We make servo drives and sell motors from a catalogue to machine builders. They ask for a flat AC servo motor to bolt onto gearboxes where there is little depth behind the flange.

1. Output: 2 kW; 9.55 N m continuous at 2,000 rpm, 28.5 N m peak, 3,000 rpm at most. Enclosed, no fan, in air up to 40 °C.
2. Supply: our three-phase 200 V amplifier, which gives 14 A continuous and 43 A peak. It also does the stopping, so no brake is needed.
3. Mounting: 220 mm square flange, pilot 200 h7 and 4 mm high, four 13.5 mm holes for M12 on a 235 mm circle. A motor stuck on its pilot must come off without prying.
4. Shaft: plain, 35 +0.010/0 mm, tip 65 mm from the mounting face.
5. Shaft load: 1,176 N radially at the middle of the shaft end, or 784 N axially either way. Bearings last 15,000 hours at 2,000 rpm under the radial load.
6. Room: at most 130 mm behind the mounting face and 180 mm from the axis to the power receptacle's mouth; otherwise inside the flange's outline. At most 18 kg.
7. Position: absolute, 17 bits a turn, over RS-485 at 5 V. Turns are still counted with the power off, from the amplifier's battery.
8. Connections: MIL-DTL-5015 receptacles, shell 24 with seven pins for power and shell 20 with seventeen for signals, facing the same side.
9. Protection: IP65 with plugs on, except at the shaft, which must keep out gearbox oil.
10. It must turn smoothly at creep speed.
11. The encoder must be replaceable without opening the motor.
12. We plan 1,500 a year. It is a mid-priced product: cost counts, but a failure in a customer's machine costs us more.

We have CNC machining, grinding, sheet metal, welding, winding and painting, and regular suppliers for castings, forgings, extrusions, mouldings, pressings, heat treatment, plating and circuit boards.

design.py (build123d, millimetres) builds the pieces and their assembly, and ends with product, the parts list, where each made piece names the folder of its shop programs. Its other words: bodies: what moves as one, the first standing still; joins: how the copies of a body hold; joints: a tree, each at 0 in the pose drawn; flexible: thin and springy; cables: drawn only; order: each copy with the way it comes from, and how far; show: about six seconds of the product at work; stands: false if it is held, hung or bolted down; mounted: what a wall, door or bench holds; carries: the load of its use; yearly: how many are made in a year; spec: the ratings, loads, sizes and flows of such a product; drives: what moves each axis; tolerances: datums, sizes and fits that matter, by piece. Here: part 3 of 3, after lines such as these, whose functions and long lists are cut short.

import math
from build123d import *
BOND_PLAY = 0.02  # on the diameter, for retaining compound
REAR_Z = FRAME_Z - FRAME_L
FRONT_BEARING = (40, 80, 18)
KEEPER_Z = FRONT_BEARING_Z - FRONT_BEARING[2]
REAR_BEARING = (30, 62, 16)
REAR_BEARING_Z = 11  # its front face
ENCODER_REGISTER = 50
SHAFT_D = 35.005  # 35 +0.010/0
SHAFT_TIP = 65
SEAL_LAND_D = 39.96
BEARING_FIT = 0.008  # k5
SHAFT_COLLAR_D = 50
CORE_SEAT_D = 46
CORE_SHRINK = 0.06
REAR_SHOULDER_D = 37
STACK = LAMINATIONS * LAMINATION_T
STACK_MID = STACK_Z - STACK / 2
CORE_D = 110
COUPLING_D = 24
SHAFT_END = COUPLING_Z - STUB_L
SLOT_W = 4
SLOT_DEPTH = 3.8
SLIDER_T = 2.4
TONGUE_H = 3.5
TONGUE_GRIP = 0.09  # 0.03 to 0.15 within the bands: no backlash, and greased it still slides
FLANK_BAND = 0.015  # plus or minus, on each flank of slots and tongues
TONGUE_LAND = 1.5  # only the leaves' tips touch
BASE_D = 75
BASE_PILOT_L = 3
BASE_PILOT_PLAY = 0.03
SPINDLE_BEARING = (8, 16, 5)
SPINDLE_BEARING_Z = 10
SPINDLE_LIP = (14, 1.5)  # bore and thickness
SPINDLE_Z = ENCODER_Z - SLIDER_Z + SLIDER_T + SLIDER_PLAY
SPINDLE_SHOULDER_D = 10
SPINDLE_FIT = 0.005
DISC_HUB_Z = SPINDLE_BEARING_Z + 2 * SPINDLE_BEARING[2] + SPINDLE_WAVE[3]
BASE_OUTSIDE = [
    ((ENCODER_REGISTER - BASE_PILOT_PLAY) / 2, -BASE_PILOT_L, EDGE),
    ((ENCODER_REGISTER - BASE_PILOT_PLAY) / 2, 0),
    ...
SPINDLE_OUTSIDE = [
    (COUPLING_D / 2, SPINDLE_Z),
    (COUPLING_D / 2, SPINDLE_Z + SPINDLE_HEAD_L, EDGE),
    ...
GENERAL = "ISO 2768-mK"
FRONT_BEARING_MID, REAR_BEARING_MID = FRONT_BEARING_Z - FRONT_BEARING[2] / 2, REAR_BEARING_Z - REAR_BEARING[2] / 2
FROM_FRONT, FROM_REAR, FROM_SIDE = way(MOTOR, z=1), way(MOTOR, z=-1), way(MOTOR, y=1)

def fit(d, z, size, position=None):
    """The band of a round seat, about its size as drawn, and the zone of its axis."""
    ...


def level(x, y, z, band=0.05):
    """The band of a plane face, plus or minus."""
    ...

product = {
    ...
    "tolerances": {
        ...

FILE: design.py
        "Rotor core": {"general": GENERAL, "features": [
            fit(CORE_SEAT_D, -STACK / 2, "H6"),
            fit(CORE_D, -STACK / 4, "h9", 0.05),
        ]},
        "Shaft": {"general": GENERAL, "datums": [[0, SHAFT_COLLAR_D / 2 - 2, KEEPER_Z], [0, (FRONT_BEARING[0] + BEARING_FIT) / 2, FRONT_BEARING_MID]], "features": [
            fit(SHAFT_D, SHAFT_TIP / 2, [-0.005, 0.005]),
            fit(SEAL_LAND_D, 0, "h8"),
            fit(FRONT_BEARING[0] + BEARING_FIT, FRONT_BEARING_MID, "js5"),
            fit(CORE_SEAT_D + CORE_SHRINK, STACK_MID, "js5"),
            fit(REAR_BEARING[0] + BEARING_FIT, REAR_Z + REAR_BEARING_MID, "js5"),
            level(0, REAR_SHOULDER_D / 2 - 1, REAR_Z + REAR_BEARING_Z),
            level(0, COUPLING_D / 3, SHAFT_END, 0.1),
            *[level(COUPLING_D / 3, side * SLOT_W / 2, SHAFT_END + SLOT_DEPTH / 2, FLANK_BAND) for side in (-1, 1)],
        ]},
        "Coupling slider": {"general": GENERAL, "features": [
            *[level(COUPLING_D / 3, side * (SLOT_W + TONGUE_GRIP) / 2, TONGUE_LAND / 2 - TONGUE_H, FLANK_BAND) for side in (-1, 1)],
            *[level(side * (SLOT_W + TONGUE_GRIP) / 2, COUPLING_D / 3, SLIDER_T + TONGUE_H - TONGUE_LAND / 2, FLANK_BAND) for side in (-1, 1)],
        ]},
        "Encoder base": {"general": GENERAL, "datums": [[0, BASE_D / 2 - 5, 0], [0, BASE_OUTSIDE[0][0], -BASE_PILOT_L / 2]], "features": [
            fit(ENCODER_REGISTER - BASE_PILOT_PLAY, -BASE_PILOT_L / 2, "js7"),
            fit(SPINDLE_BEARING[1] + BOND_PLAY, SPINDLE_BEARING_Z + SPINDLE_BEARING[2], "H7", 0.04),
            level(0, SPINDLE_LIP[0] / 2 + 0.5, SPINDLE_BEARING_Z),
        ]},
        "Encoder spindle": {"general": GENERAL, "datums": [[0, SPINDLE_SHOULDER_D / 2 - 0.4, SPINDLE_BEARING_Z], [0, SPINDLE_OUTSIDE[-1][0], DISC_HUB_Z]], "features": [
            fit(SPINDLE_BEARING[0] + SPINDLE_FIT, SPINDLE_BEARING_Z + SPINDLE_BEARING[2], "js6"),
            level(COUPLING_D / 3, 0, SPINDLE_Z),
            *[level(side * SLOT_W / 2, COUPLING_D / 3, SPINDLE_Z + SLOT_DEPTH / 2, FLANK_BAND) for side in (-1, 1)],
        ]},
    },
    "stands": False,
    "mounted": ["Front bracket-1"],
    "carries": [{"on": ["Shaft-1"], "newtons": 1176}, *[{"on": ["Shaft-1"], "newtons": 784, "way": thrust} for thrust in (FROM_REAR, FROM_FRONT)]],
    "spec": {
        "grams": 16000,
        "size": [183, 274, 220],
        "volts": 200,
        "watts": 2000,
        "ip": 65,  # with both plugs on, and apart from where the shaft comes out
        "rpm": 3000,
        "mates": [["Front bracket-1", "PCD 235"]],
        "loads": [{"joint": "shaft", "newton_metres": 28.5}],
    },
}
